I visited a plant-hire firm that rents 1.5 to 3 t excavators to landscapers and small demolition crews. They want a rotating, hydraulic two-shell sorting grapple to go out with the machines. We would build about 300 a year.

Their tools come back ungreased and full of mud. Hirers pry with them, or jam one shell and keep pressing. That must not bend anything.

What they need:
- Carry 500 kg, hanging or with the tool tipped level.
- Grip with 7 kN where the edges meet.
- Open to at least 680 mm, and close within 2 s.
- Turn endlessly both ways, with 450 Nm.
- Keep hold of the load if a supply hose bursts.
- Let soil fall through but keep pieces from 40 mm up.
- Be no wider than 350 mm across the arm, for trenches, and no higher than 1,050 mm when parked.
- Weigh no more than 175 kg with its bracket.
- Stand by itself, open, on a yard that slopes 10 degrees.
- Have cutting edges that a yard hand can change with hand tools.

It hangs on the CW05 hook-and-wedge coupler: 176 mm between the bracket's plates, and 210 mm from hook to slot. The machines supply two double-acting circuits, one for the shells (up to 300 bar, 20 L/min, ISO 8434-1 12S) and one for rotation (200 bar, 7 L/min, 10L). There is no electrical supply at the coupler.

It is a middle-priced product. It has to outlast the hirers, but the firm compares prices.

We are a steel fabrication and machining shop. At this volume there is no money for dies or casting patterns, and welders' hours are our bottleneck.

---

**What a hirer can do to it**

Three load cases come out of the brief. The edges must press with 7 kN as they meet. The tool must carry 4.9 kN, hanging or level. And one shell may be jammed wide open while the oil still pushes at full pressure. The last case sizes the linkage.

I put the shell pivots 248 mm apart and the edges 439 mm from them. The edges then stand 764 mm apart when open, and meet after 52 degrees.

**One cylinder, lying down**

An upright cylinder between the shells looks simple. Mine needs 308 mm between its pins, and there are only 167 mm between the pivots and the underside of the frame's top. With its lower pin level with the pivots, the tool grows from 938 to 1,079 mm, which is too high; any lower, it hangs into the load. Two cylinders, one per shell, share one supply. The freer shell moves first, so they still need a timing link, and they double the hoses.

I therefore lay one cylinder across the top, floating between a crank on each shell. The crank radius is 102 mm. Upright cranks, swinging 26 degrees to each side, would keep a 92 mm lever at both ends of travel. But their pins would stand 157 mm apart when open and need 181 mm of stroke, and no such cylinder exists. So the cranks lean outward by 30 mm. The stroke becomes 132 mm, and the lever falls from 98 mm open to 36 mm shut. That fall is the price of this layout.

At 220 bar a 75 mm bore pushes 97.2 kN. Shut, that gives 97.2 x 36 / 421 = 8.3 kN at the edges, and I expect about 7.2 kN after friction. A 70 mm bore would leave about 6.3 kN. An 80 mm bore takes 0.66 L to close, the full 2 s at 20 L/min; 75 mm takes 0.58 L and 1.75 s. A relief block holds the shells' circuit to 220 bar, because 300 bar would load the linkage a third harder, for more grip than the brief asks.

**Keeping the shells together**

Gear segments on the pivots would see 9.5 kNm / 0.124 m = 77 kN. But their teeth need cutting, and they sit open to grit. I choose a crossed link, from above one pivot to below the other. Its arms are short, so it works harder: with one shell jammed open it is pushed by 97.2 x 98 / 56.3 = 169 kN, or pulled by 163 kN.

The link is one piece of 50 mm S355, flame cut. Its 30 mm high shank sees 169 kN / 1,500 mm2 = 113 MPa. The eyes have 18 mm of wall on each side of the bore, so 163 kN / 1,800 mm2 = 91 MPa. Its 30 mm pins see up to 125 MPa in double shear, where a nipple's hole takes some of the section. Bending gives them 85 kN x 18.5 mm / 2,630 mm3 = 598 MPa; quenched and tempered, they yield at 750 MPa. Each 10 mm ear takes half the load, 85 kN / (30 x 10) = 283 MPa in bearing, so the ears are 450 HB wear steel.

The pivot beside the link is the hardest worked. With the edge jammed at its near corner, the cylinder, the link and the edge give it 34 + 113 + 67 kN sideways and 59 kN upright, 222 kN together. Its 35 mm pin is content with 118 MPa of shear. Its bush sees 222 kN / (35 x 26) = 244 MPa beside the grease groove, at a standstill only. The frame boss round it would see 222 kN / 600 mm2 = 370 MPa if the side plate gave no help. S355 would yield there, so the bosses are turned from E470 hollow bar, a weldable steel that yields at 460 MPa or more, and I want both measured.

The cylinder sinks to 36 mm above the pivots as it extends, so no pivot pin can run right through. Four short pivot pins do the job, with 4 mm heads that the barrel passes. All pins are hardened and ground 42CrMo4, and each head has a flat against a welded stop, so that wear stays in the bushes.

**Oil across an endless turn**

Hoses round the joint would end the endless turning. A slewing ring with a worm would lock, and take every sideways knock on its teeth. I buy a vane rotator with a two-way swivel inside. Its 168 cm3 gives 535 Nm at 200 bar in theory and is rated at 450 Nm; 7 L/min turns it at about 40 rpm. Knocked harder, it slips through its relief valve. With the tool level, 4.9 kN at the shut edges puts 4.9 x 0.63 = 3.1 kNm on its race, which is rated for 11 kNm.

An overcentre valve sits on the cylinder itself, with a steel pipe to the closing side. A burst supply hose therefore can't drop the load, and the valve is set to let a prised shell give way at 280 bar. Four hoses run round the rotator inside the head, and two loop inside the frame. All are DN6 with a least bend radius of 50 mm. I lay the frame loops at 55 mm or more, to be checked through the stroke. At 20 L/min the oil runs at 12 m/s in them. That costs pressure and heat.

**Plate, and few seams**

At 300 a year nearly everything flat is laser cut and nearly everything round is turned. The head is one 8 mm plate bent to an inverted U, which saves the two long seams of a welded box. Two 6 mm ribs tie its top to the rotator's floor. The frame is 10 mm sides under a 12 mm top, with two cross webs.

The shells are wear steel: 6 mm skins, rolled, between 10 mm side ribs. Slots of 26 x 74 mm drop the soil. A 60 mm tube of S355 carries the ears and lugs. Pin holes are cut under size and bored after welding, in one clamping, since welding pulls the plates. The seats for the rotator are milled 1 mm deep. The covers are 3 mm sheet.

The cylinder is ours too. At 300 bar its 7.5 mm wall sees 30 x (45² + 37.5²) / (45² - 37.5²) = 166 MPa at the bore. The rod's weld to its eye fills a groove to the full 35 mm section round a 6 mm pilot hole, 97.2 kN / 934 mm2 = 104 MPa at every grip.

**Putting it together, and keeping it going**

The rotator is bolted to the frame from below. Each shell gets its blade and its two bolt-on plates. The link is pinned to the first shell, and both go into the frame on a slant. The cylinder is pinned to the second shell and follows. The lower link pin and the long crank pin then close the linkage. The relief block goes on, then the head with its bracket, whose bolts are driven from below, through the floor or past its edges. Hose guards and covers come last.

Each cutting edge is a blade on three M12 bolts. Nine nipples grease the tool. The link's upper eye is reached only with the shells shut, and hirers may miss it.

**Against the brief**

- Payload, 500 kg: met when it lies in the shells: it turns one with 4.9 x 0.42 = 2.1 kNm at most, and the cylinder holds 97.2 x 0.036 = 3.5 kNm. A thin slab pinched by the edges alone counts as missed. Plain edges would hold it by about 2 x 0.3 x 7.2 = 4.3 kN, or 440 kg, so half-round gaps cut the blades' edges into teeth that bite. They have to raise the 0.3 to more than 4.9 / (2 x 7.2) = 0.34, and only a pull test can show that they hold 500 kg with a margin. With the tool level, the load's centre must also lie within 450 / 4.9 = 92 mm of the rotator's axis, or the rotator slips and the load swings down. The rotator sets that limit, not the brief. A sign on each side of the frame tells hirers to grip a full load at its middle; the firm has yet to be asked if that will do, or the rotator needs a brake.
- Grip, 7 kN: 7.2 kN expected with greased pins; to be tested, as friction decides it. Missed when they run dry: a friction of 0.2 takes 0.2 x (97.2 x 15 + 105 x 17.5) / 421 = 1.6 kN and leaves 6.7 kN. The relief setting must rise, and the linkage be worked out for it.
- Opening: met, 764 mm.
- Closing: 1.75 s by volume; to be tested with the narrow hoses.
- Endless turning, 450 Nm: met by the rotator's rating.
- Burst hose: met by the valve's place; its leakage is to be tested.
- Sorting: met with the bolt-on plates on, partly missed with them off. A 40 mm piece can't pass the 26 mm slots or the 16 mm gaps between the teeth, but the side plates of the shut shells leave a gap between them that is wider than 40 mm from about 70 mm above the edges. Small pieces heaped higher could roll out there. Four slotted bolt-on plates narrow that gap to 34 mm for small rubble, and come off for long pieces: their edges lean apart downward as the shells open, and would squeeze a thick beam out.
- Width: met, 318 mm over the cover screws. Parked height: met, 938 mm.
- Mass: close, to be weighed. The pieces add up to about 165 kg, 30 kg over my budget of 135 kg. The bolt-on plates, about 325 cm2 of 10 mm steel on each of four sides, are 4 x 325 x 1 x 7.85 g = 10 kg of it. That leaves 10 kg, so the first tool gets weighed with them on.
- Standing on 10 degrees: met. With the bolt-on plates off, the centre of mass lies about 490 mm up over blades 310 mm wide, so it tips at about 17 degrees.
- Edge change: met, six bolts.
- Jammed shell: link, pins and ears hold; the ears' welds are still to be worked out; the frame bosses, the pivot bushes and the blades' corners and teeth are to be tested. Missed by the bolt-on plates: near wide open, a thick beam that can't slip out loads their upper corners with up to 9.5 / (2 x 0.06) = 79 kN each, which bends them or shears their bolts. The sign therefore also says to take them off for long pieces. Not every hirer will, so their upper corners have to be cut back before release.
- Prying: missed. With the shells shut, the valve gives way at about 2 x 124 x 36 / 421 = 21 kN on one edge, but 21 x 0.63 = 13 kNm overloads the 11 kNm race, so I need a stronger one. The rod side also takes in only 78% of the oil pushed out; the rest needs a port relief valve on the machine, which the firm must confirm. Just short of wide open it would take 68 kN, more than a 3 t machine can pull, and fully open the rod rests on the cylinder's base and can't give way. A sideways pull isn't relieved; the new race must be sized for it, and tested.
- Coupler: 176 and 210 mm met; the hook's and wedge's radii still want checking against the coupler's drawing.
- Supply: met, with 12S and 10L unions and no electrics.
- Outlasting hirers, ungreased and muddy: not shown. Dry steel bushes gall, and the model has no pin seals yet. It needs them and dry-running bushes, and a wear test in mud.
- Price: not costed, nor are the welders' hours counted; I owe both before release.

Two more weak spots remain. The cylinder's welds are limited by fatigue, and want a pulse test before the first batch. And the edges drop 66 mm as they close, so the operator has to lift while gripping from flat ground.

I won't release the tool until the blades have passed their pull test.

design.py (build123d, millimetres) builds the pieces and their assembly, and ends with product, the parts list, where each made piece names the folder of its shop programs. Part 1 of 3:

FILE: design.py
"""Rotating two-shell sorting grapple for a 1.5 to 3 t excavator, standing open on its blades."""
import math

from build123d import *


# ---------------------------------------------------------------- linkage
PIVOT_X, PIVOT_Z = 124, 355
CRANK = (30, 98)
UPPER_LINK_PIN, LINK_PIN = (-46, 42), (-3, -62)  # timing link's pins on jaws A and B; its arms are 58 and 56 open, and 54 shut
PIN_D, PIVOT_D, PIN_PLAY = 30, 35, 0.07
BUSH_D, BUSH_L, PIVOT_BUSH_D, PIVOT_BUSH_L, BUSH_GRIP = 38, 25, 42, 30, 0.06  # u6 in H7; the bores have their size once they are pressed in
SIDE_PLAY = 1
FIT_UP = 0.4  # on the diameter of a cut hole that takes a welded piece
M8_CLEAR, M10_CLEAR, M12_CLEAR, M16_CLEAR = 9, 11, 13.5, 17.5
WASHER_T, HEAD_WASHER_T = 2.5, 3.4
LOCK_WASHERS = {"Frame cover": (8, 8.7, 16.6, WASHER_T), "Head cover": (10, 10.7, 21, WASHER_T), "Relief": (10, 10.7, 16.6, WASHER_T),
                "Rotator": (12, 13, 19.5, WASHER_T), "Head": (16, 17, 25.4, HEAD_WASHER_T)}  # thread, bore, outside, thickness

# ---------------------------------------------------------------- jaws (from the pivot)
JAW_W, RIB_T, RIB_PROUD = 300, 10, 5
SKIN_T, SKIN_R, SKIN_CENTRE, SKIN_SLOPE = 6, 105, (139, -68), 11
SKIN_TOP, SKIN_LAP = 82, 4  # straight from the curve to the tube, and on past it
SKIN_W = JAW_W - 2 * RIB_T
SLOT_W, SLOT_L, SLOT_PITCH, SLOT_ROW_PITCH, SLOT_FIRST = 26, 74, 60, 116, 10
SLIT_W, SLIT_L, SLIT_AT = 6, 24, (-66, -30)
TUBE_D, TUBE_WALL, TUBE_VENT = 60, 10, 4
TUBE_BEVEL = 8  # weld groove in each rib, under the cap
CAP_D, CAP_T = 64, 6
RIB_THROAT, RIB_HEEL, RIB_TIP = (126, -110, -57), (275, -260, 70), 4
RIB_HOLES, RIB_HOLE_D = [(152, -23), (211, -116), (217, -228)], M10_CLEAR  # for the sorting plates
LIP_T, LIP_TOP, LIP_BOTTOM = 10, 115, 22  # heights above the blade's edge
BLADE_W, BLADE_H, BLADE_T, BLADE_LAND = 310, 105, 12, 3
BLADE_BOLT_Z, BLADE_BOLT_PITCH, BLADE_SINK = 55, 103, 27
TOOTH_GAP, TOOTH_PITCH, TOOTH_GAPS = 16, 26, 10  # half-round gaps; the corners stay whole for 30
SORTER_T, SORTER_EDGE = 10, 17 - PIVOT_X  # two plates' edges stand 34 apart when the jaws are shut
SORTER = [(SORTER_EDGE, -60, 5), (SORTER_EDGE, -372, 4), (56, -246, 10), (92, -136, 10), (76, -112, 10), (-28, -60, 10)]  # from the pivot of a shut jaw
SORTER_SLOTS = [(-74, -132), (-74, -222), (-30, -132), (-30, -222), (14, -132)]
EAR_T, LUG_T, EAR_R, CRANK_R, EAR_SADDLE_R, EAR_FOOT = 10, 12, 30, 26, 43, 12
EAR_RELIEF, EAR_GUSSET = 21, 48  # from the tube's axis along the skin's underside
EAR_Y, MID_EAR_Y = 80, 18  # inner face of the outer ears, near face of the middle ear
EAR_WAIST = (-6, 54, -18)  # hollow in jaw B's middle ear that clears the cylinder's port
PIN_WAY_D, ROCKER_R = 46, 34  # the far pivot pin and the boring bar pass the middle ears
EAR_BOSS_D = 44
SLEEVE_D, SLEEVE_BORE, FAR_BAY = 57, 41, EAR_Y - MID_EAR_Y - EAR_T
STOP_L, STOP_W, STOP_T = 24, 8, 6
ALONG = Vector(math.cos(math.radians(SKIN_SLOPE)), -math.sin(math.radians(SKIN_SLOPE)))
ACROSS = Vector(-ALONG.Y, ALONG.X)
TUBE = Vector(SKIN_CENTRE) - ALONG * SKIN_TOP + ACROSS * (SKIN_R - SKIN_T - TUBE_D / 2)
BLADE_X = SKIN_CENTRE[0] + SKIN_R + RIB_PROUD  # face on which the blade lies
EDGE = Vector(BLADE_X + BLADE_T - BLADE_LAND, -PIVOT_Z)
SHUT = math.degrees(math.atan2(EDGE.X, -EDGE.Y) + math.asin(PIVOT_X / EDGE.length))  # the blades meet on the centre line
STROKE = round(2 * (Vector(CRANK).rotate(Axis.Z, -SHUT).X - CRANK[0]) - 0.03, 2)

# ---------------------------------------------------------------- frame
FRAME_W, SIDE_T = 230, 10
TOP_L, TOP_W, TOP_R, TOP_Z = 255, 242, 8, 533
SEAT_WEB, SEAT_DEPTH, LOW_SEAT, HIGH_SEAT, CLAMP_HOLE = 11, 1, 208, 174, 8.5  # milled seats of the rotator in 12 plate
SIDE_HALF = [(0, 310, 60), (124, 296, 30), (165, 335, 40), (165, 394, 12), (192, 409, 3), (131, 447, 12), (120, TOP_Z - SEAT_WEB, 0)]
TUBE_ROOM = 2.5  # between a side's edge and the jaw's tube as it swings, behind the lug
PANEL_L, PANEL_H, PANEL_R, PANEL_Z, PANEL_SCREW_X, COVER_T = 208, 124, 15, 448, 89, 3
WINDOW_L, WINDOW_H, WINDOW_R = 120, 80, 30
SIGN_L, SIGN_H, SIGN_T = 200, 60, 1  # held by the frame cover's screws
WEB_X, WEB_T, WEB_ARCH_R, WEB_LEG, WEB_TOE_R = 110, 8, 51, 436, 8  # inner face; arch over the barrel; foot of its near leg
WEB_KNEE, WEB_SPRING_R = ((24, 496), 468), 12  # where the arch ends, and the lower edge at the far side
BOSS_D, BOSS_COLLAR_D, BOSS_COLLAR = 60, 70, 6
BOSS_Y = EAR_Y + EAR_T + SIDE_PLAY
BOSS_L = FRAME_W / 2 + BOSS_COLLAR - BOSS_Y
LUG_Y = BOSS_Y + BOSS_L + SIDE_PLAY
BELLY_L, BELLY_T, BELLY_Z, BELLY_NOTCH, DRIVER_HOLE = 136, 8, 318, 10, 28
SHIM_D, SHIM_T = 45, 0.5

# ---------------------------------------------------------------- pins
HEAD_D, HEAD_T, FLAT_LAND, STOP_GAP = 40, 8, 0.5, 0.5
THIN_HEAD_T, THIN_HEAD_RIM = 4, 4  # heads that the barrel passes
PIN_THREAD, PIN_PITCH, PIN_THREAD_L, PIN_RELIEF, PIN_END_PLAY = 20, 1, 12, 2, 0.6
UNDERCUT, UNDERCUT_L, UNDERCUT_RAMP, UNDERCUT_R = 0.5, 4, 2, 0.6  # grinding relief under the head
PIVOT_FLAT, CRANK_FLAT, UPPER_LINK_FLAT = 12, -122, -25  # the way a head's flat looks; a crank pin's passes the frame's horn
RING_NUT_D, RING_NUT_T, PIN_WASHER_D, PIN_WASHER_T = 32, 9, 42, 2
NIPPLE_THREAD, NIPPLE_DEPTH, GREASE_BORE, GREASE_CROSS = 6, 8, 5, 4
RECESS_D, RECESS_DEPTH = 16, 11  # shelters the nipple of the lower link pin from the load
PIVOT_GRIP = LUG_Y + LUG_T - EAR_Y
CRANK_GRIP = 2 * (EAR_Y + EAR_T)
BASE_GRIP = EAR_Y + MID_EAR_Y + 2 * EAR_T
LINK_GRIP = EAR_Y + EAR_T - MID_EAR_Y
PIVOT_TIP = -PIVOT_GRIP - PIN_END_PLAY - PIN_THREAD_L
GREASE_AT, LINK_GREASE_AT = EAR_T + SIDE_PLAY + BOSS_L / 2, LINK_GRIP / 2  # middle of the bearing, from under the pin's head
PINS = {"Pivot pin": (PIVOT_D, PIVOT_GRIP, PIVOT_D + 2 * THIN_HEAD_RIM, THIN_HEAD_T), "Crank pin": (PIN_D, CRANK_GRIP, HEAD_D, HEAD_T), "Base pin": (PIN_D, BASE_GRIP, HEAD_D, HEAD_T),
        "Link pin": (PIN_D, LINK_GRIP, HEAD_D, HEAD_T), "Upper link pin": (PIN_D, LINK_GRIP, PIN_D + 2 * THIN_HEAD_RIM, THIN_HEAD_T)}  # shank, grip, head, its thickness

# ---------------------------------------------------------------- cylinder and link
EYE_D, EYE_FLAT, EYE_L = 56, 24.5, 52
CYL_Y, LINK_Y = (MID_EAR_Y - EAR_Y) / 2, EAR_Y - FAR_BAY / 2
EAR_BOSS_L = (MID_EAR_Y + EAR_Y - EYE_L) / 2 - SIDE_PLAY
CYL_X, CYL_Z = PIVOT_X + CRANK[0], PIVOT_Z + CRANK[1]
LINK_TOP, LINK_FOOT = (-PIVOT_X - UPPER_LINK_PIN[0], LINK_Y, PIVOT_Z + UPPER_LINK_PIN[1]), (PIVOT_X + LINK_PIN[0], LINK_Y, PIVOT_Z + LINK_PIN[1])
LINK_L, LINK_DIP = math.dist(LINK_TOP, LINK_FOOT), math.degrees(math.atan2(LINK_TOP[2] - LINK_FOOT[2], LINK_FOOT[0] - LINK_TOP[0]))
BAR_H, BAR_T, BAR_EYE_R, BAR_BLEND = 30, 50, 37, 150  # eyes and waist pass between the holding valve and the pivot pins' heads
BAR_END, BAR_END_R = 50, 30  # each eye is drawn out behind its pin: pin lugs to EN 1993-1-8
BUSH_PROUD = 0.5  # the link's bushes take its side thrust, and leave a gap for grease between them
BORE, BARREL_D, BARREL_L, ROD_D = 75, 90, 219, 35
BASE_SPIGOT, BASE_T, BASE_NECK, BASE_NECK_D = 3, 12, 6, 44
WELD_LAND, WELD_ROOT_R, WELD_FLANK = 10, 5, 25  # J grooves under the eyes: width of the root's land, radius, and the rod's flank in degrees
WELD_BLEND = 8  # radius from the rod's weld into its eye; it ends short of the wiper's lip
PILOT_D, PILOT_L, PILOT_PLAY, PILOT_LEAD = 6, 4, 0.2, 0.5  # centres an eye, and backs the root run
SEAM_LAND, SEAM_MOUTH = 1, 5  # bevel of the barrel's seam, which is welded through onto the base's spigot
BARREL_X = CYL_X - EYE_FLAT - BASE_NECK - BASE_T - BARREL_L  # its mouth
GLAND_THREAD, GLAND_PITCH, MOUTH_THREAD_L, THREAD_RELIEF = 80, 1.5, 14, 3
LEAD_IN_D, LEAD_IN_L, SEAL_SQUEEZE = 78.4, 6.5, 1.4  # a cone of 15 degrees, 2 wider than the free piston seal
GLAND_D, GLAND_FLANGE, GLAND_THREAD_END, GLAND_LAND_END, GLAND_NOSE_D, GLAND_L = 90, 8, 22, 41, 66, 46  # leaves 3 of stroke to spare when the blades meet
GLAND_BORE, SPANNER_PCD, SPANNER_HOLE = 35.4, 68, 6
# grooves: start, width, diameter at the bottom
WIPER, ROD_SEAL, ROD_GUIDE, GLAND_RING = (2, 4, 43), (10, 7, 45), (24, 15, 38), (33, 5.5, 70)
WIPER_MOUTH, WIPER_LIP, BACK_UP_T = 40, 3, 1.4  # open housing to ISO 6195 type A
PISTON_GUIDES, PISTON_SEAL, PISTON_RING = [(2.5, 6, 72), (21.5, 6, 72)], (11.5, 7, 65), (4, 2.8, 28.2)
PISTON_D, PISTON_L, PISTON_BORE, PISTON_SEAT, ROD_THREAD, ROD_TAIL = 74.6, 30, 25, 14, 24, 13  # screwed on, and locked by a nut on the rod's tail
ROD_THREAD_L = PISTON_L - PISTON_SEAT + ROD_TAIL
ROD_L = BARREL_X + BARREL_L - BASE_SPIGOT + CYL_X - EYE_FLAT
ROD_SHOULDER = ROD_L - ROD_TAIL - PISTON_L
PORTS, PORT_HOLE = (37, 204), 6  # from the barrel's mouth
PORT_BOSS_D, PORT_BOSS_L, PORT_THREAD, PORT_PITCH, PORT_CORE_DEPTH = 24, 24, 14, 1.5, 20
VALVE_T, VALVE_END, VALVE_CARTRIDGE, VALVE_INLETS = 26, 45, 28, ((-22, 42), (-4, 24))  # along the barrel and up, from the rod port: to shut, to open
PIPE_D, PIPE_WALL, PIPE_NUT, PIPE_SEAT, BANJO_NECK = 10, 1.5, 15, 14, 16
PIPE_L = PORTS[1] - PORTS[0] - VALVE_END - BANJO_NECK - 2 * (PIPE_NUT - PIPE_SEAT)

# ---------------------------------------------------------------- rotator (heights from its flange's face)
DRUM_D, RING_D, COLUMN_D = 240, 236, 168
FLANGE_T, RING_Z, BASE_Z, BASE_TOP, STATOR_Z, COVER_Z, ROTATOR_H = 18, 20, 46, 56, 62, 94, 143
RING_PCD, RING_SCREWS = 206, 12
BODY_PCD, BODY_SCREWS, BODY_SINK = 146, 12, 15
LOW_SPIGOT, LOW_SPIGOT_L, LOW_PCD, LOW_SCREWS, HIGH_SPIGOT, HIGH_PCD, HIGH_SCREWS, HIGH_DEPTH, SPIGOT_L = 150, 8, 180, 8, 60, 112, 6, 24, 5
DOWEL_D, DOWEL_L, DOWEL_HOLE = 10, 20, 10.2
RACE_PCD, RACE_Z, BALL_D, BALLS = 166, 33, 16, 30
PLUG_D, PLUG_ANGLE, PLUG_PULL, PLUG_PIN, PLUG_PIN_L, PLUG_PIN_R = 18, 255, 6, 6, 24, 108  # the balls are filled in here
SHAFT_D, SHAFT_POCKET, SPLINE, JOURNAL_D, JOURNAL_TOP = 40, (28, 66, 19), (8, 32, 36, 6), 30, 138  # pocket: radii, floor; spline to ISO 14: teeth, diameters, width
ROTOR_R, LAND_GAP, LOBE_R, DWELL, RAMP_END = 42, 0.04, 51, 39, 75  # 168 cm3 a turn; angles from a lobe's middle
VANES, VANE_T, VANE_L, VANE_SLOT_R, VANE_SPRING_D, VANE_SPRING_PITCH, VANE_POCKET, VANE_VENT = 5, 8, 19, 22, 5, 10, 12, 1.5
KIDNEY_R, KIDNEY, KIDNEY_FEED, GALLERY_R, PORTING_DEPTH = (42, 47), (34, 75), (57, 63), (55, 60), 5  # 68 degrees of land, against 62 between two vanes
MOTOR_PORT_Z, MOTOR_BORE, DOWN_WAY = 101, 5, (-57, -7)  # inside the stator's O-rings
SWIVEL_SEALS, SWIVEL_WAYS, OIL_BORE, SHAFT_WAY_X, CROSS_WAY_Z, PAD_X, PAD_W, PAD_DEPTH = (106, 120, 134), (113, 127), 7, 7, 12, -92, 72, 15
OUTLETS = ((-39, -47), (-10, -61))  # of the jaws' two lines, far from the valve for wide hose loops
STATOR_RING, SWIVEL_GROOVE = (123, 3, 4, 2.3), (4, 37)  # bore, cord, groove's width and depth; groove's width and diameter
NIPPLE_ANGLE = 105
SHAFT_SEAL, DUST_LIP = (49, 8, 56), (224, 232, 2)  # start, width, outside; bore, outside, depth of its groove

# ---------------------------------------------------------------- head
SHELL_L, SHELL_W, SHELL_T, SHELL_BEND, SHELL_BOTTOM, SHELL_TOP = 270, 300, 8, 10, 605, 755
ARCH_FOOT, ARCH_CROWN, ARCH_Z, ARCH_R = 101, 54, 668, 14
HOOD_X, HOOD_BOTTOM, HOOD_TOP, HOOD_BEND, HOOD_GAP = 166, 603, 752, 6, 0.5
HOOD_RELIEF_D, HOOD_RELIEF_OFF = 5, 1.5  # round relief at the end of each side bend
HOOD_TONGUE_X, HOOD_TONGUE_TOP, HOOD_TONGUE_R, HOOD_PLAY = 108, 736, 8, 1
WELD_NUT_HOLE, WELD_NUT_T, WELD_NUT_COLLAR = 12.5, 8, 1.15  # DIN 929 M10
HOOD_SCREW_X, HOOD_SCREW_Z = 121, (620, 708)
HOOD_Y = SHELL_W / 2 - SHELL_T - HOOD_PLAY  # the tongues slide in free, and their screws draw them to the shell
FLOOR_L, FLOOR_Z, ACCESS_D = 200, TOP_Z + ROTATOR_H, 144
HEAD_RIB_X, HEAD_RIB_T, HEAD_RIB_SNIPE = 75, 6, 12
PORT_X, PORT_Y, PORT_STAGGER, PORT_PLATE_W, PORT_PLATE_T, PORT_PLATE_BOTTOM = 155, 87, 19, 80, 8, 608  # staggered for the spanner
TURN_PORT, JAW_PORT = (625, 16, 22, PORT_Y - PORT_STAGGER), (656, 20, 27, PORT_Y + PORT_STAGGER)  # z, thread, spanner, y: ISO 8434-1 10L and 12S
RELIEF_T, RELIEF_Z, RELIEF_SCREW_Y, FACE_RING, FACE_RING_DEPTH = 40, (610, 671), 27, (9, 1.5), 1.15
PAD_PORTS = [*((0, z) for z in SWIVEL_WAYS), *((s * DOWN_WAY[1], MOTOR_PORT_Z) for s in (-1, 1))]
RELIEF_X, RELIEF_WAY_Y, RELIEF_SCREW_Z = PAD_X - RELIEF_T / 2, 14, (TURN_PORT[0] + JAW_PORT[0]) / 2
UNION_IN, UNION_HEX, UNION_OUT, UNION_GAP = 28, 7, 34, 2
HOSE_D, HOSE_BORE, HOSE_END_L = 13, 6, 42  # SAE 100R16 DN6: 345 bar, least bend radius 50
STUD_L, PORT_DEPTH, FITTING_FLATS, FITTING_LEG, ELBOW_REACH, FERRULE_D = 12, 17, 19, 42, 27, 17  # ports and studs to ISO 9974, M14 x 1.5
STUD_KNEE, STUD_LEG, STUD_LEAN, SWEEP_X = 24, 35, 45, -15  # the head hoses bend at R72 and more
GUARD_BORE, GUARD_D, GUARD_RIB_D, GUARD_PITCH, GUARD_CUFF = 14, 15, 17, 8, 12  # its last turns spring onto the ferrule
HOSE_BANJO_T, BANJO_GRIP, BONDED_SEAL, BONDED_T = 16, 14, (14.7, 22), 1.5
BANJO_GROOVE_D, BANJO_GROOVE_W = 19, 8  # round each banjo bolt, whose cross hole stops at any angle
BANJO_REACH = BONDED_T + HOSE_BANJO_T / 2
# The frame hoses, 224 and 238 between their ferrules, roll in two nested loops and stay above R55 through the stroke
LOOP_HEADINGS, LOOP_CROWNS = (16, 22), ((52, 29, 507), (78, 16, 503))

# ---------------------------------------------------------------- CW05 hook bracket
BRACKET_L, BRACKET_T, BRACKET_R, BRACKET_BOLT = 270, 10, 12, 120
CHEEK_T, CHEEK_Y, CHEEK_Z, RISER_Y = 20, 88, 795, 80
CHEEK = [(-187, 795, 2), (193, 795, 4), (206, 936, 38), (148, 936, 2), (148, 917, 2), (173, 917, 21), (173, 868, 27), (110, 868, 36),
         (73, 941, 42), (-36, 927, 24), (-45, 868, 20), (-84, 868, 18), (-90, 924, 3), (-162, 909, 3), (-159, 887, 2),
         (-122, 892, 8), (-121, 866, 8), (-187, 800, 2)]
CHEEK_EYE, CHEEK_EYE_R = (33, 871), 36
CHEEK_NOTCH_X, CHEEK_NOTCH_W, CHEEK_NOTCH_TOP = 24, 44, 834
RISER_TOP, RISER_FOOT = (-182, 166), 132
STRAP_L, STRAP_DEPTH, STRAP_BAR, STRAP_AT, STRAP_LEAN = 88, 38, 18, (-134, 866), 14
RISER_Z = SHELL_TOP + BRACKET_T


# ================================================================ outlines
def rounded(corners):
    """A polygon through (x, y, corner radius)."""
    face = Face(Wire.make_polygon([c[:2] for c in corners]))
    for x, y, r in corners:
        if r:
            face = face.fillet_2d(r, [face.vertices().sort_by_distance((x, y, 0))[0]])
    return face if face.normal_at().Z > 0 else -face


def belt(wheels):
    """The outline of a belt laid anticlockwise round (x, y, radius); a negative radius is a hollow, 0 a corner."""
    runs = []
    for (x0, y0, r0), (x1, y1, r1) in zip(wheels, wheels[1:] + wheels[:1]):
        way = math.atan2(y1 - y0, x1 - x0) - math.asin((r1 - r0) / math.hypot(x1 - x0, y1 - y0))
        out = Vector(math.sin(way), -math.cos(way))
        runs.append((Vector(x0, y0) + out * r0, Vector(x1, y1) + out * r1))
    edges = []
    for (a, b), (c, _) in zip(runs, runs[1:] + runs[:1]):
        edges.append(Edge.make_line(a, b))
        if (c - b).length > 1e-6:
            edges.append(Edge.make_tangent_arc(b, b - a, c))
    return Face(Wire(edges))


def both_sides(half):
    """Corners of one half, with their mirror images."""
    return half + [(-x, y, r) for x, y, r in reversed(half) if x]


def section(points):
    """The half section (radius, height) of a round piece."""
    return Plane.XZ * Face(Wire.make_polygon(points))


def groove(start, width, d, face_d):
    """The corners of a groove in a section that runs upward along face_d."""
    return [(face_d / 2, start), (d / 2, start), (d / 2, start + width), (face_d / 2, start + width)]


def on_circle(pcd, count, first=0):
    return [(pcd / 2 * math.cos(a), pcd / 2 * math.sin(a)) for a in (math.radians(first + 360 * k / count) for k in range(count))]


def hexagon(across_flats):
    return Face(Wire.make_polygon(on_circle(across_flats / math.cos(math.pi / 6), 6)))


def oil_way(d, start, end):
    """A drilling from start to end that runs a little past both."""
    start, run = Vector(start), Vector(end) - Vector(start)
    return Solid.make_cylinder(d / 2, run.length + d, Plane(start - run.normalized() * d / 2, z_dir=run))


def head_way(y):
    """Points and headings of a head hose in its plane: from the stud's ferrule, round the rotator, to a union at y."""
    lean, ahead, widest = Vector(1, 0).rotate(Axis.Z, STUD_LEAN), Vector(1, 0), JAW_PORT[3]
    start = Vector(RELIEF_X, PAD_W / 2 + STUD_KNEE) + lean * STUD_LEG
    level = Vector(start.X + (widest - start.Y) / math.tan(math.radians(STUD_LEAN / 2)), widest)
    turn, end = Vector(SWEEP_X, widest), Vector(PORT_X - UNION_IN + 8 - HOSE_END_L, y)
    inward = ahead.rotate(Axis.Z, 2 * math.degrees(math.atan2(end.Y - turn.Y, end.X - turn.X)))
    return [(start, lean), (level, ahead), (turn, ahead), ((turn + end) / 2, inward), (end, ahead)]


UP = (Align.CENTER, Align.CENTER, Align.MIN)
DOWN = (Align.CENTER, Align.CENTER, Align.MAX)
LOW_HOLES, HIGH_HOLES = on_circle(LOW_PCD, LOW_SCREWS, 22.5), on_circle(HIGH_PCD, HIGH_SCREWS, 30)
RING_HOLES, BODY_HOLES = on_circle(RING_PCD, RING_SCREWS), on_circle(BODY_PCD, BODY_SCREWS, 15)
LOW_DOWEL, HIGH_DOWEL = (LOW_PCD / 2, 0), (HIGH_PCD / 2, 0)
LOW_CLAMPS, HIGH_CLAMPS = on_circle(226, 4, 45), [(i * 45, j * 105) for i in (-1, 1) for j in (-1, 1)]  # hold a plate while its seat is milled, and drain it
BRACKET_HOLES = [(i * BRACKET_BOLT, j * BRACKET_BOLT) for i in (-1, 0, 1) for j in (-1, 0, 1) if i or j]
BLADE_HOLES = [(k * BLADE_BOLT_PITCH, BLADE_BOLT_Z) for k in (-1, 0, 1)]
PANEL_HOLES = [(-PANEL_SCREW_X, 0), (PANEL_SCREW_X, 0)]
SLOT_COLUMNS = [(k - 1.5) * SLOT_PITCH for k in range(4)]
SLOT_ROWS = [SLOT_FIRST + k * SLOT_ROW_PITCH for k in range(3)]  # along the skin's middle layer, from the top of its curve


# ================================================================ hook bracket
def make_bracket_base():
    with BuildPart() as part:
        with BuildSketch():
            RectangleRounded(BRACKET_L, BRACKET_L, BRACKET_R)
            Circle(ACCESS_D / 2, mode=Mode.SUBTRACT)  # reaches the rotator's screws
            with Locations(BRACKET_HOLES):
                Circle(M12_CLEAR / 2, mode=Mode.SUBTRACT)
        extrude(amount=BRACKET_T)
    return part.part


def make_riser():
    with BuildPart() as part:
        high = CHEEK_Z - RISER_Z
        extrude(rounded([(-RISER_FOOT, 0, 0), (RISER_FOOT, 0, 0), (RISER_TOP[1], high - 3, 0), (RISER_TOP[1], high, 0), (RISER_TOP[0], high, 0), (RISER_TOP[0], high - 3, 0)]), CHEEK_T)
    return part.part


def make_cheek():
    """Hook, cross-pin slot and wedge jaw of the CW05 coupler."""
    with BuildPart() as part:
        extrude(rounded([(x, z - CHEEK_Z, r) for x, z, r in CHEEK]), CHEEK_T)
        with BuildSketch():
            with Locations((CHEEK_EYE[0], CHEEK_EYE[1] - CHEEK_Z)):
                Circle(CHEEK_EYE_R)
                Rectangle(2 * CHEEK_EYE_R, CHEEK_EYE_R, align=(Align.CENTER, Align.MAX), mode=Mode.SUBTRACT)
            fillet(vertices().group_by(Axis.Y)[0], 4)
            with Locations((CHEEK_NOTCH_X, 0)):
                SlotOverall(2 * (CHEEK_NOTCH_TOP - CHEEK_Z), CHEEK_NOTCH_W, rotation=90)
        extrude(amount=CHEEK_T, mode=Mode.SUBTRACT)
    return part.part


def make_strap():
    """Bridges the wedge jaw on the cheek's outside."""
    with BuildPart() as part:
        half, gap = STRAP_L / 2, STRAP_DEPTH - STRAP_BAR
        extrude(rounded(both_sides([(half, STRAP_DEPTH, 8), (half, 0, 0), (half - STRAP_BAR, 0, 0), (half - STRAP_BAR, gap, 5)])), CHEEK_T)
    return part.part


# ================================================================ head
def shell_side():
    """One leg of the head's shell, in the product's x and z."""
    return rounded(both_sides([(SHELL_L / 2, SHELL_TOP, 0), (SHELL_L / 2, SHELL_BOTTOM, 5), (ARCH_FOOT, SHELL_BOTTOM, ARCH_R), (ARCH_CROWN, ARCH_Z, ARCH_R)]))


def make_head_shell():
    with BuildPart() as part:
        with BuildSketch(Plane.YZ):
            RectangleRounded(SHELL_W, 4 * (SHELL_TOP - SHELL_BOTTOM), SHELL_BEND + SHELL_T, align=(Align.CENTER, Align.MAX))
            offset(amount=-SHELL_T, mode=Mode.SUBTRACT)
        extrude(amount=SHELL_L / 2, both=True)
        extrude(Plane.XZ * Pos(0, -SHELL_TOP) * shell_side(), SHELL_W, both=True, mode=Mode.INTERSECT)
        Hole(ACCESS_D / 2, 2 * SHELL_T)
        with Locations(BRACKET_HOLES):
            Hole(M12_CLEAR / 2, SHELL_T + 1)
        with Locations(Plane.XZ), Locations([(s * HOOD_SCREW_X, z - SHELL_TOP) for s in (-1, 1) for z in HOOD_SCREW_Z]):
            Cylinder(M10_CLEAR / 2, SHELL_W, mode=Mode.SUBTRACT)
    return part.part


def make_head_floor():
    """Carries the rotator, and the port plates on two tongues; pierced and notched for the driver of the bracket's bolts"""
    y, inner, outer, room = SHELL_W / 2 - SHELL_T, PORT_Y - PORT_PLATE_W / 2 - 6, PORT_Y + PORT_PLATE_W / 2, DRIVER_HOLE / 2
    half = [(-FLOOR_L / 2, y, 0), (FLOOR_L / 2, y, 0), (FLOOR_L / 2, BRACKET_BOLT - room, room), (BRACKET_BOLT + room, BRACKET_BOLT - room, room), (BRACKET_BOLT + room, outer, 2),
            (PORT_X + 5, outer, 2), (PORT_X + 5, inner, 2), (FLOOR_L / 2, inner, 6)]
    with BuildPart() as part:
        extrude(Pos(0, 0, -SEAT_DEPTH) * rounded(half + [(x, -y, r) for x, y, r in reversed(half)]), SEAT_DEPTH + SEAT_WEB)
        Cylinder(HIGH_SEAT / 2, SEAT_DEPTH, align=DOWN, mode=Mode.SUBTRACT)
        with Locations(HIGH_CLAMPS):
            Hole(CLAMP_HOLE / 2)
        with Locations((0, -BRACKET_BOLT), (0, BRACKET_BOLT)):
            Hole(room)
        Hole(HIGH_SPIGOT / 2)
        with Locations(HIGH_HOLES):
            Hole(M16_CLEAR / 2)
        with Locations(HIGH_DOWEL):
            Hole(DOWEL_HOLE / 2)
        chamfer(edges().filter_by(GeomType.CIRCLE).filter_by(lambda e: abs(e.radius - HIGH_SPIGOT / 2) < 0.01).sort_by(Axis.Z)[0], 1)
    return part.part


def make_head_rib():
    """Ties the floor to the shell's top, and carries the rotator's bending moment"""
    y, high = SHELL_W / 2 - SHELL_T, SHELL_TOP - SHELL_T - FLOOR_Z - SEAT_WEB
    with BuildPart() as part:
        extrude(rounded(both_sides([(y, 0, 0), (y, high - HEAD_RIB_SNIPE, 0), (y - HEAD_RIB_SNIPE, high, 0)])), HEAD_RIB_T)
    return part.part


def make_port_plate():
    """Bulkhead for one rotation line and one jaw line"""
    with BuildPart() as part:
        extrude(rounded(both_sides([(PORT_PLATE_W / 2, PORT_PLATE_BOTTOM - FLOOR_Z, 8), (PORT_PLATE_W / 2, -SEAT_DEPTH, 0)])), PORT_PLATE_T)
        for z, thread, _, y in (TURN_PORT, JAW_PORT):
            with Locations((y - PORT_Y, z - FLOOR_Z)):
                Hole(thread / 2 + 0.25)
    return part.part


def make_head_cover(ported=False):
    """Its face lies on x = 0 and looks along +x; z = 0 is its lower edge."""
    bend, high = HOOD_BEND + COVER_T, HOOD_TOP - HOOD_BOTTOM
    tongue, butt = HOOD_TONGUE_X - HOOD_X, SHELL_L / 2 + 1 - HOOD_X
    with BuildPart() as part:
        with BuildSketch():  # face and side flanges
            RectangleRounded(-4 * tongue, 2 * HOOD_Y, bend, align=(Align.MAX, Align.CENTER))
            offset(amount=-COVER_T, mode=Mode.SUBTRACT)
            Rectangle(-tongue, 2 * HOOD_Y, align=(Align.MAX, Align.CENTER), mode=Mode.INTERSECT)
        extrude(amount=high)
        with Locations((0, 0, high - bend)):  # corner reliefs
            Box(2 * bend, 2 * HOOD_Y, bend, align=UP, mode=Mode.SUBTRACT)
        with Locations((butt, 0, HOOD_TONGUE_TOP - HOOD_BOTTOM)):  # the tongues pass under the shell's bends
            Box(-tongue, 2 * HOOD_Y, high, align=(Align.MAX, Align.CENTER, Align.MIN), mode=Mode.SUBTRACT)
        fillet(edges().filter_by(Axis.Y).group_by(Axis.X)[0], HOOD_TONGUE_R)  # lead-in
        with Locations(Plane.XZ), Locations((-bend - HOOD_RELIEF_OFF, high - bend)):
            Cylinder(HOOD_RELIEF_D / 2, SHELL_W, mode=Mode.SUBTRACT)
        with BuildSketch(Plane.XZ):  # top flange
            with Locations((0, high)):
                RectangleRounded(-4 * butt, high, bend, align=Align.MAX)
                offset(amount=-COVER_T, mode=Mode.SUBTRACT)
                Rectangle(-butt, bend, align=Align.MAX, mode=Mode.INTERSECT)
        extrude(amount=HOOD_Y - bend, both=True)
        with Locations((butt, 0, high)):
            Box(-butt - bend, 2 * (HOOD_Y - COVER_T - HOOD_GAP), COVER_T, align=(Align.MIN, Align.CENTER, Align.MAX))
        with Locations(Plane.XZ), Locations([(HOOD_SCREW_X - HOOD_X, z - HOOD_BOTTOM) for z in HOOD_SCREW_Z]):
            Cylinder(WELD_NUT_HOLE / 2, SHELL_W, mode=Mode.SUBTRACT)
        for z, thread, _, y in (TURN_PORT, JAW_PORT) if ported else ():
            with Locations(Plane.YZ), Locations([(s * y, z - HOOD_BOTTOM) for s in (-1, 1)]):
                Hole(thread / 2 + UNION_GAP, 2 * COVER_T)
    return part.part


def make_port_cover():
    return make_head_cover(ported=True)


# ================================================================ frame
def make_frame_top():
    with BuildPart() as part:
        with BuildSketch(Plane.XY.offset(-SEAT_WEB)):
            RectangleRounded(TOP_L, TOP_W, TOP_R)
            with Locations(LOW_CLAMPS):
                Circle(CLAMP_HOLE / 2, mode=Mode.SUBTRACT)
        extrude(amount=SEAT_WEB + SEAT_DEPTH)
        Cylinder(LOW_SEAT / 2, SEAT_DEPTH, align=UP, mode=Mode.SUBTRACT)
        Hole(LOW_SPIGOT / 2)  # the rotator's holes
        with Locations(LOW_HOLES):
            Hole(M12_CLEAR / 2)
        with Locations(LOW_DOWEL):
            Hole(DOWEL_HOLE / 2)
        chamfer(edges().filter_by(GeomType.CIRCLE).filter_by(lambda e: abs(e.radius - LOW_SPIGOT / 2) < 0.01).sort_by(Axis.Z)[-1], 1)
    return part.part


def make_frame_side():
    with BuildPart() as part:
        extrude(rounded(both_sides([(x, z - PIVOT_Z, r) for x, z, r in SIDE_HALF])), SIDE_T)
        with BuildSketch():
            SlotArc(Edge.make_three_point_arc(*(Vector(PIVOT_X, 0) + TUBE.rotate(Axis.Z, -swing) for swing in (0, SHUT / 2, SHUT))), TUBE_D + 2 * TUBE_ROOM)
            mirror(about=Plane.YZ)
            with Locations((-PIVOT_X, 0), (PIVOT_X, 0)):
                Circle((BOSS_D + FIT_UP) / 2)
            with Locations((0, PANEL_Z - PIVOT_Z)):
                RectangleRounded(WINDOW_L, WINDOW_H, WINDOW_R)
                with Locations(PANEL_HOLES):
                    Circle(4)  # M8
        extrude(amount=SIDE_T, mode=Mode.SUBTRACT)
    return part.part


def make_frame_web():
    """Braces the sides against each other under each end of the top, and arches over the barrel. Its x is the product's y."""
    y, top, (spring, knee) = FRAME_W / 2 - SIDE_T, TOP_Z - SEAT_WEB, WEB_KNEE
    with BuildPart() as part:
        extrude(belt([(-y, top, 0), (-y, WEB_LEG, 0), (CYL_Y - WEB_ARCH_R - WEB_TOE_R - 1, WEB_LEG + WEB_TOE_R, WEB_TOE_R), (CYL_Y, CYL_Z, -WEB_ARCH_R), (*spring, WEB_SPRING_R), (y, knee, 0), (y, top, 0)]), WEB_T)
    return part.part


def make_belly_plate():
    """Shields the cylinder; notched for the link, pierced for the driver of the rotator's screws"""
    x, y = BELLY_L / 2, FRAME_W / 2 - SIDE_T
    with BuildPart() as part:
        extrude(rounded([(-x, -y, 0), (x, -y, 0), (x, 0, 8), (BELLY_NOTCH, 0, 12), (BELLY_NOTCH, y, 0), (-x, y, 0)]), BELLY_T)
        with Locations([(a, b) for a, b in LOW_HOLES if abs(a) < x and (a < 0 or b < 0)]):
            Hole(DRIVER_HOLE / 2)
    return part.part


def make_frame_boss():
    with BuildPart() as part:
        Cylinder(BOSS_D / 2, BOSS_L, align=UP)
        Cylinder(BOSS_COLLAR_D / 2, BOSS_COLLAR, align=UP)
        Hole(PIVOT_BUSH_D / 2)
        chamfer([e for end in (0, -1) for e in edges().group_by(Axis.Z)[end]], 1)
    return part.part


def make_frame_cover():
    with BuildPart() as part:
        with BuildSketch():
            RectangleRounded(PANEL_L, PANEL_H, PANEL_R)
            with Locations(PANEL_HOLES):
                Circle(M8_CLEAR / 2, mode=Mode.SUBTRACT)
        extrude(amount=COVER_T)
    return part.part


# ================================================================ jaws
SKIN_MID_R = SKIN_R - SKIN_T / 2
SKIN_ARC = math.radians(90 - SKIN_SLOPE) * SKIN_MID_R
SKIN_END = SKIN_ARC + SKIN_CENTRE[1] + PIVOT_Z - LIP_TOP


def on_skin(s, lift=0):
    """The point s along the skin's middle layer and lift above it, and the way the skin runs there."""
    bent = min(max(s, 0), SKIN_ARC)
    way = ALONG.rotate(Axis.Z, -math.degrees(bent / SKIN_MID_R))
    return Vector(SKIN_CENTRE) + Vector(-way.Y, way.X) * (SKIN_MID_R + lift) + way * (s - bent), way


def skin_band(start, end, half):
    """The skin's section from start to end, half to each side of its middle layer."""
    marks = [start, *(s for s in (0, SKIN_ARC) if start < s < end), end]
    edges = [Edge.make_line(on_skin(s, -half)[0], on_skin(s, half)[0]) for s in (start, end)]
    for a, b in zip(marks, marks[1:]):
        for lift in (-half, half):
            p, q, r = (on_skin(s, lift)[0] for s in (a, (a + b) / 2, b))
            edges.append(Edge.make_three_point_arc(p, q, r) if 0 <= a and b <= SKIN_ARC else Edge.make_line(p, r))
    return Face(Wire.combine(edges)[0])


def make_jaw_skin():
    with BuildPart() as part:
        extrude(skin_band(-SKIN_TOP - SKIN_LAP, SKIN_END, SKIN_T / 2), SKIN_W / 2, dir=(0, 0, 1), both=True)
        for row, width, length, columns in [*((row, SLOT_W, SLOT_L, SLOT_COLUMNS) for row in SLOT_ROWS), (SLIT_AT[0], SLIT_W, SLIT_L, [-SLIT_AT[1]])]:
            first, last = row - (length - width) / 2, row + (length - width) / 2
            for y in columns:
                extrude(Pos(0, 0, y) * skin_band(first, last, SKIN_T), width / 2, dir=(0, 0, 1), both=True, mode=Mode.SUBTRACT)
                for s in (first, last):
                    loft(slot_end(s, y, width), ruled=True, mode=Mode.SUBTRACT)
    return part.part


def slot_end(s, y, width):
    """A slot's round end below and above the skin: rolling squeezes it inside the curve and stretches it outside."""
    faces = []
    for lift in (-SKIN_T, SKIN_T):
        point, way = on_skin(s, lift)
        stretch = 1 + lift / SKIN_MID_R * (0 < s < SKIN_ARC)
        plane = Plane(point + Vector(0, 0, y), x_dir=way, z_dir=(-way.Y, way.X, 0))
        faces.append(Face(Wire(Edge.make_ellipse(width / 2 * stretch, width / 2, plane))))
    return faces


def make_jaw_rib():
    tip = LIP_BOTTOM - PIVOT_Z
    end_r = TUBE_D / 2 + SKIN_T + RIB_PROUD
    with BuildPart() as part:
        extrude(belt([(BLADE_X, tip, 0), (*SKIN_CENTRE, SKIN_R + RIB_PROUD), (TUBE.X, TUBE.Y, end_r), RIB_THROAT, RIB_HEEL, (BLADE_X - RIB_TIP, tip, 0)]), RIB_T)
        with Locations(TUBE):
            Hole((TUBE_D + FIT_UP) / 2)
        with Locations(RIB_HOLES):
            Hole(RIB_HOLE_D / 2)
    return part.part


def make_jaw_tube():
    with BuildPart() as part:
        Cylinder(TUBE_D / 2, JAW_W)
        chamfer(edges().filter_by(GeomType.CIRCLE), TUBE_BEVEL)
        Hole(TUBE_D / 2 - TUBE_WALL)
        Cylinder(TUBE_VENT / 2, TUBE_D, rotation=(90, 0, 0), align=UP, mode=Mode.SUBTRACT)
    return part.part


def make_tube_cap():
    with BuildPart() as part:
        Cylinder(CAP_D / 2, CAP_T, align=UP)
    return part.part


def make_lip():
    with BuildPart() as part:
        with Locations((0, LIP_BOTTOM)):
            Box(SKIN_W, LIP_TOP - LIP_BOTTOM, LIP_T, align=(Align.CENTER, Align.MIN, Align.MIN))
        with Locations(BLADE_HOLES):
            Hole(M12_CLEAR / 2)
    return part.part


def make_blade():
    """Its outer face lies on z = 0, its edge on y = 0."""
    with BuildPart() as part:
        extrude(Plane.YZ * rounded([(0, 0, 0), (BLADE_H, 0, 0), (BLADE_H, BLADE_T, 0), (LIP_BOTTOM, BLADE_T, 0), (0, BLADE_LAND, 0)]), BLADE_W / 2, both=True)
        with Locations([Location((x, y, 0), (180, 0, 0)) for x, y in BLADE_HOLES]):
            CounterSinkHole(M12_CLEAR / 2, BLADE_SINK / 2, counter_sink_angle=90)
        with Locations([((k - (TOOTH_GAPS - 1) / 2) * TOOTH_PITCH, 0) for k in range(TOOTH_GAPS)]):
            Hole(TOOTH_GAP / 2)
    return part.part


def make_sorting_plate():
    """Keeps small rubble in, and is bolted inside a rib; outlined in the shut jaw, and turned back into the open one."""
    with BuildPart() as part:
        extrude(Rot(0, 0, SHUT) * rounded(SORTER), SORTER_T)
        with BuildSketch(Plane((0, 0, 0), x_dir=Vector(1, 0).rotate(Axis.Z, SHUT), z_dir=(0, 0, 1))):
            with Locations(SORTER_SLOTS):
                SlotOverall(SLOT_L, SLOT_W, rotation=90)
        extrude(amount=SORTER_T, mode=Mode.SUBTRACT)
        with Locations(RIB_HOLES):
            Hole(5)  # M10
    return part.part


PIVOT = (0, 0)


def ear(wheels, bores, thickness):
    """A plate that closes round the jaw's tube; the skin passes its slot, between a foot above and a gusset below. bores: {place: diameter}."""
    under = TUBE_D / 2 - FIT_UP
    saddle = (TUBE.X, TUBE.Y, EAR_SADDLE_R)
    gusset, toe = TUBE + ALONG * EAR_GUSSET + ACROSS * under, TUBE + ALONG * EAR_FOOT + ACROSS * (EAR_SADDLE_R - 1)
    with BuildPart() as part:
        extrude(belt([saddle, (gusset.X, gusset.Y, 0), (toe.X, toe.Y, 0) if CRANK in bores else saddle, *wheels]), thickness)
        with BuildSketch(Plane(TUBE, x_dir=ALONG, z_dir=(0, 0, 1))):
            Circle((TUBE_D + FIT_UP) / 2)
            Rectangle(EAR_RELIEF, under, align=Align.MIN)
            with Locations((-SKIN_LAP - FIT_UP, under)):
                Rectangle(TUBE_D, SKIN_T + FIT_UP, align=Align.MIN)
            with Locations((EAR_FOOT, under)):
                Rectangle(TUBE_D, TUBE_D, align=Align.MIN)
        extrude(amount=thickness, mode=Mode.SUBTRACT)
        for place, d in bores.items():
            with Locations(place):
                Hole(d / 2)
    return part.part


def make_jaw_lug():
    return ear([(*PIVOT, EAR_R)], {PIVOT: PIVOT_D}, LUG_T)


def make_crank_ear():
    return ear([(*CRANK, CRANK_R), (*PIVOT, EAR_R)], {CRANK: PIN_D, PIVOT: PIVOT_D}, EAR_T)


def make_middle_ear():
    """Jaw A's middle ear."""
    return ear([(*CRANK, CRANK_R), (*UPPER_LINK_PIN, EAR_R), (*PIVOT, -PIN_WAY_D / 2)], {CRANK: PIN_D, UPPER_LINK_PIN: PIN_D}, EAR_T)


def make_timing_ear():
    """Jaw A's far ear."""
    return ear([(*CRANK, CRANK_R), (*UPPER_LINK_PIN, EAR_R), (*PIVOT, EAR_R)], {CRANK: PIN_D, UPPER_LINK_PIN: PIN_D, PIVOT: PIVOT_D}, EAR_T)


def make_rocker_ear():
    """Jaw B's middle ear, for the cylinder above and the link below"""
    return ear([(*CRANK, CRANK_R), EAR_WAIST, (*PIVOT, ROCKER_R), (*LINK_PIN, EAR_R)], {CRANK: PIN_D, LINK_PIN: PIN_D, PIVOT: PIN_WAY_D}, EAR_T)


def make_link_ear():
    """Jaw B's far ear"""
    return ear([(*PIVOT, EAR_R), (*LINK_PIN, EAR_R)], {PIVOT: PIVOT_D, LINK_PIN: PIN_D}, EAR_T)


def make_crank_sleeve():
    """Ties the two ears that carry the link, round jaw A's crank pin; the link has a pin of its own behind it, for its lever arm"""
    with BuildPart() as part:
        Cylinder(SLEEVE_D / 2, FAR_BAY, align=UP)
        Hole(SLEEVE_BORE / 2)
    return part.part


def make_ear_boss():
    with BuildPart() as part:
        Cylinder(EAR_BOSS_D / 2, EAR_BOSS_L, align=UP)
        Hole(PIN_D / 2)
        chamfer(edges().group_by(Axis.Z)[-1], 1)
    return part.part


def make_pin_stop():
    with BuildPart() as part:
        Box(STOP_W, STOP_L, STOP_T, align=(Align.MIN, Align.CENTER, Align.MIN))
    return part.part


# ================================================================ pins (z = 0 under the head, the shank along -z)
def pin_section(d, grip, head_d, head_t):
    r, t, shoulder = (d - PIN_PLAY) / 2, PIN_THREAD / 2, -grip - PIN_END_PLAY
    tip, neck = shoulder - PIN_THREAD_L, t - 0.8 * PIN_PITCH
    return [(0, tip), (t - 1, tip), (t, tip + 1), (t, shoulder - PIN_RELIEF), (neck, shoulder - PIN_RELIEF), (neck, shoulder), (r - 1, shoulder), (r, shoulder + 2),
            (r, 0), (head_d / 2, 0), (head_d / 2, head_t - 1.5), (head_d / 2 - 1.5, head_t), (0, head_t)]

def pin(d, grip, head_d, head_t):
    with BuildPart() as part:
        revolve(section(pin_section(d, grip, head_d, head_t)), Axis.Z)
        r = (d - PIN_PLAY) / 2
        revolve(Plane.XZ * rounded([(r, -UNDERCUT_L, 0), (r + 1, -UNDERCUT_L, 0), (r + 1, 0, 0), (r - UNDERCUT, 0, UNDERCUT_R), (r - UNDERCUT, UNDERCUT_RAMP - UNDERCUT_L, 0)]), Axis.Z, mode=Mode.SUBTRACT)
        with Locations((d / 2 + FLAT_LAND, 0, 0)):
            Box(head_d, head_d, head_t, align=(Align.MIN, Align.CENTER, Align.MIN), mode=Mode.SUBTRACT)
    return part.part


def make_pivot_pin():
    """Its head lies inside the frame; it is greased from its tip, outside."""
    with BuildPart() as part:
        add(pin(*PINS["Pivot pin"]))
        with Locations(Location((0, 0, PIVOT_TIP), (180, 0, 0))):
            Hole(NIPPLE_THREAD / 2, NIPPLE_DEPTH)
            Hole(GREASE_BORE / 2, GREASE_CROSS - GREASE_AT - PIVOT_TIP)
        with Locations((0, 0, -GREASE_AT)):
            Cylinder(GREASE_CROSS / 2, PIVOT_D, rotation=(-90, 0, 0), align=UP, mode=Mode.SUBTRACT)
    return part.part


def make_crank_pin():
    return pin(*PINS["Crank pin"])


def make_base_pin():
    return pin(*PINS["Base pin"])


def make_link_pin():
    """The lower one, greased from a recess in its head."""
    with BuildPart() as part:
        add(pin(*PINS["Link pin"]))
        with Locations((0, 0, HEAD_T)):
            Hole(RECESS_D / 2, RECESS_DEPTH)
            Hole(NIPPLE_THREAD / 2, RECESS_DEPTH + NIPPLE_DEPTH)
            Hole(GREASE_BORE / 2, HEAD_T + LINK_GREASE_AT + GREASE_CROSS)
        with Locations((0, 0, -LINK_GREASE_AT)):
            Cylinder(GREASE_CROSS / 2, PIN_D, rotation=(-90, 0, 0), align=UP, mode=Mode.SUBTRACT)
    return part.part


def make_upper_link_pin():
    return pin(*PINS["Upper link pin"])


# ================================================================ link and cylinder (the cylinder's pieces run along z, from its rod end)
def make_eye():
    """Centred by a pilot and welded on by its flat at +x, greased from -x."""
    with BuildPart() as part:
        Cylinder(EYE_D / 2, EYE_L)
        Hole(BUSH_D / 2)
        chamfer(edges().filter_by(GeomType.CIRCLE), 1)
        with Locations((EYE_FLAT, 0, 0)):
            Box(EYE_D, EYE_D, EYE_L, align=(Align.MIN, Align.CENTER, Align.CENTER), mode=Mode.SUBTRACT)
        Cylinder(NIPPLE_THREAD / 2, EYE_D, rotation=(0, -90, 0), align=UP, mode=Mode.SUBTRACT)
        Cylinder(PILOT_D / 2, EYE_D, rotation=(0, 90, 0), align=UP, mode=Mode.SUBTRACT)
    return part.part


def make_link_bar():
    """Cut in one piece, with both eyes bored in one set-up; the upper eye, at the origin, has the nipple in its end."""
    nose = BAR_END - BAR_END_R
    with BuildPart() as part:
        with BuildSketch():
            Rectangle(LINK_L, BAR_H, align=(Align.MIN, Align.CENTER))
            for x, end in ((0, -nose), (LINK_L, LINK_L + nose)):
                add(belt([(x, 0, BAR_EYE_R), (end, 0, BAR_END_R)]))
            fillet(vertices().filter_by(lambda v: abs(abs(v.Y) - BAR_H / 2) < 0.01), BAR_BLEND)
        extrude(amount=BAR_T / 2, both=True)
        with Locations((0, 0), (LINK_L, 0)):
            Hole(BUSH_D / 2)
        chamfer(edges().filter_by(GeomType.CIRCLE).filter_by(lambda e: abs(e.radius - BUSH_D / 2) < 0.01), 1)
        with Locations(Location((-BAR_END, 0, 0), (0, -90, 0))):
            Hole(NIPPLE_THREAD / 2, NIPPLE_DEPTH)
            Hole(GREASE_BORE / 2, BAR_END)
    return part.part


def barrel_section():
    r, thread, relief = BORE / 2, GLAND_THREAD / 2, MOUTH_THREAD_L + THREAD_RELIEF
    return [(thread + 0.5, 0), (BARREL_D / 2 - 0.5, 0), (BARREL_D / 2, 0.5), (BARREL_D / 2, BARREL_L), (r, BARREL_L), (r, relief + LEAD_IN_L), (LEAD_IN_D / 2, relief),
            (thread + 0.3, relief), (thread + 0.3, MOUTH_THREAD_L), (thread, MOUTH_THREAD_L), (thread, 0.5)]


def make_barrel():
    """Its port bosses are welded on the full wall; then it is drilled, threaded and honed, and the base is welded on last."""
    with BuildPart() as part:
        revolve(section(barrel_section()), Axis.Z)
        with Locations([Location((0, BARREL_D / 2, z), (-90, 0, 0)) for z in PORTS]):
            Hole(PORT_HOLE / 2, BARREL_D / 4)
    return part.part


def pilot_section(seat, way):
    """An eye's pilot, from its tip to the face z = seat, from which it points along way."""
    r, tip = (PILOT_D - PILOT_PLAY) / 2, seat + way * PILOT_L
    return [(0, tip), (r - PILOT_LEAD, tip), (r, tip - way * PILOT_LEAD), (r, seat)]


def base_section():
    r, spigot, neck, seat = BARREL_D / 2, BORE / 2 - 0.05, BASE_NECK_D / 2, BASE_T + BASE_NECK
    return [(0, -BASE_SPIGOT), (spigot - 0.5, -BASE_SPIGOT), (spigot, 0.5 - BASE_SPIGOT), (spigot, 0), (BORE / 2 + SEAM_LAND, 0), (r, SEAM_MOUTH), (r, BASE_T - 2), (r - 2, BASE_T),
            (neck, BASE_T), (neck, seat), *pilot_section(seat, 1)[::-1]]


def make_cylinder_base():
    """Its neck is a rib along the eye's axis, y, with a J groove at each side that lies open to the torch; the weld fills both to 50 across."""
    with BuildPart() as part:
        revolve(section(base_section()), Axis.Z)
        with BuildSketch(Plane.XZ):
            with Locations([(s * (WELD_LAND + BASE_NECK_D) / 2, BASE_T) for s in (-1, 1)]):
                RectangleRounded(BASE_NECK_D, BASE_NECK_D, WELD_ROOT_R, align=(Align.CENTER, Align.MIN))
        extrude(amount=BASE_NECK_D, both=True, mode=Mode.SUBTRACT)
    return part.part


def make_port_boss():
    """Its saddle lies on the barrel, whose crown runs along x at z = 0; the thread is blind."""
    with BuildPart() as part:
        with Locations((0, 0, PORT_BOSS_L)):
            Cylinder(PORT_BOSS_D / 2, 2 * PORT_BOSS_L, align=DOWN)
            Hole(PORT_THREAD / 2, PORT_DEPTH)
            Hole((PORT_THREAD - PORT_PITCH) / 2, PORT_CORE_DEPTH)
            Hole(PORT_HOLE / 2)
        with Locations((0, 0, -BARREL_D / 2)):
            Cylinder(BARREL_D / 2, BARREL_D, rotation=(0, 90, 0), mode=Mode.SUBTRACT)
    return part.part


def rod_section():
    r, seat, t, nut = ROD_D / 2, PISTON_BORE / 2 - 0.02, ROD_THREAD / 2, ROD_L - ROD_THREAD_L
    neck = t - 0.8 * GLAND_PITCH
    return [*pilot_section(0, -1), (r, 0), (r, ROD_SHOULDER - 4), (r - 1.5, ROD_SHOULDER), (seat, ROD_SHOULDER), (seat, nut - THREAD_RELIEF - 2), (t, nut - THREAD_RELIEF),
            (neck, nut - THREAD_RELIEF), (neck, nut), (t, nut), (t, ROD_L - 1.2), (t - 1.2, ROD_L), (0, ROD_L)]


def rod_groove(r):
    """The rod's J groove: its root, the end of the root's radius, and its mouth at radius r."""
    flank = math.radians(WELD_FLANK)
    knee = (WELD_LAND / 2 + WELD_ROOT_R * (1 - math.sin(flank)), WELD_ROOT_R * math.cos(flank))
    return (WELD_LAND / 2, 0), knee, (r, knee[1] + (r - knee[0]) * math.tan(flank))


def make_rod():
    """The weld to its eye fills the J groove to the rod's full section."""
    root, knee, mouth = rod_groove(ROD_D / 2)
    with BuildPart() as part:
        revolve(section(rod_section()), Axis.Z)
        with BuildSketch(Plane.XZ):
            with BuildLine():
                RadiusArc(root, knee, WELD_ROOT_R)
                Polyline(knee, mouth, (ROD_D / 2, 0), root)
            make_face()
        revolve(axis=Axis.Z, mode=Mode.SUBTRACT)
    return part.part


def make_piston():
    r, bore = PISTON_D / 2, PISTON_BORE / 2
    grooves = [p for g in (PISTON_GUIDES[0], PISTON_SEAL, PISTON_GUIDES[1]) for p in groove(*g, PISTON_D)]
    with BuildPart() as part:
        revolve(section([(bore + 0.5, 0), (r - 0.5, 0), (r, 0.5), *grooves, (r, PISTON_L - 0.5), (r - 0.5, PISTON_L), (ROD_THREAD / 2, PISTON_L), (ROD_THREAD / 2, PISTON_SEAT), (bore, PISTON_SEAT),
                         *groove(*PISTON_RING, PISTON_BORE)[::-1], (bore, 0.5)]), Axis.Z)
    return part.part


def gland_outside():
    r, t, land, neck = GLAND_D / 2, GLAND_THREAD / 2, BORE / 2 - 0.05, GLAND_THREAD / 2 - 0.8 * GLAND_PITCH
    return [(r - 1.5, 0), (r, 1.5), (r, GLAND_FLANGE), (neck, GLAND_FLANGE), (neck, GLAND_FLANGE + THREAD_RELIEF), (t, GLAND_FLANGE + THREAD_RELIEF), (t, GLAND_THREAD_END - 1.5), (land, GLAND_THREAD_END),
            *groove(*GLAND_RING, 2 * land), (land, GLAND_LAND_END - 0.5), (land - 0.5, GLAND_LAND_END), (GLAND_NOSE_D / 2, GLAND_LAND_END), (GLAND_NOSE_D / 2, GLAND_L)]


def make_gland():
    wiper = [(WIPER_MOUTH / 2, 0), (WIPER_MOUTH / 2, WIPER[0]), *groove(*WIPER, GLAND_BORE)[1:]]
    inside = [*wiper, *(p for g in (ROD_SEAL, ROD_GUIDE) for p in groove(*g, GLAND_BORE)), (GLAND_BORE / 2, GLAND_L)]
    with BuildPart() as part:
        revolve(section(gland_outside() + inside[::-1]), Axis.Z)
        with Locations(on_circle(SPANNER_PCD, 4, 45)):
            Cylinder(SPANNER_HOLE / 2, SPANNER_HOLE, align=UP, mode=Mode.SUBTRACT)
    return part.part


def make_cylinder_pipe():
    with BuildPart() as part:
        Cylinder(PIPE_D / 2, PIPE_L, align=UP)
        Hole(PIPE_D / 2 - PIPE_WALL)
    return part.part


# ================================================================ bought rotator, inside
def lobe(angle):
    """Radius of the stator's bore: two dwells at full lift, each longer than the vanes' pitch, two lands that seal on the rotor, and cosine ramps."""
    ramp = min(max((abs((angle + 90) % 180 - 90) - DWELL) / (RAMP_END - DWELL), 0), 1)
    return ROTOR_R + LAND_GAP + (LOBE_R - ROTOR_R - LAND_GAP) * (1 + math.cos(math.pi * ramp)) / 2


def cam_ring():
    def at(angle):
        return Vector(lobe(angle), 0).rotate(Axis.Z, angle)

    marks, edges = [-DWELL, DWELL, RAMP_END, 180 - RAMP_END], []
    marks += [180 + a for a in marks] + [360 - DWELL]
    for k, (a, b) in enumerate(zip(marks, marks[1:])):
        tangents = [Vector(0, 1).rotate(Axis.Z, end) for end in (a, b)]
        edges.append(Edge.make_spline([at(a + (b - a) * i / 12) for i in range(13)], tangents) if k % 2 else Edge.make_three_point_arc(at(a), at((a + b) / 2), at(b)))
    return Face(Wire(edges))


def spline(play):
    teeth, minor, major, width = SPLINE
    with BuildSketch(Plane.XY.offset(STATOR_Z)) as sketch:
        Circle(minor / 2 + play)
        with PolarLocations(minor / 2, teeth):
            Rectangle(major / 2, width + 2 * play)
        Circle(major / 2 + play, mode=Mode.INTERSECT)
    return sketch.sketch


def ball_race():
    return Plane.XZ * Pos(RACE_PCD / 2, RACE_Z) * Face(Wire.make_circle(BALL_D / 2 + 0.03))
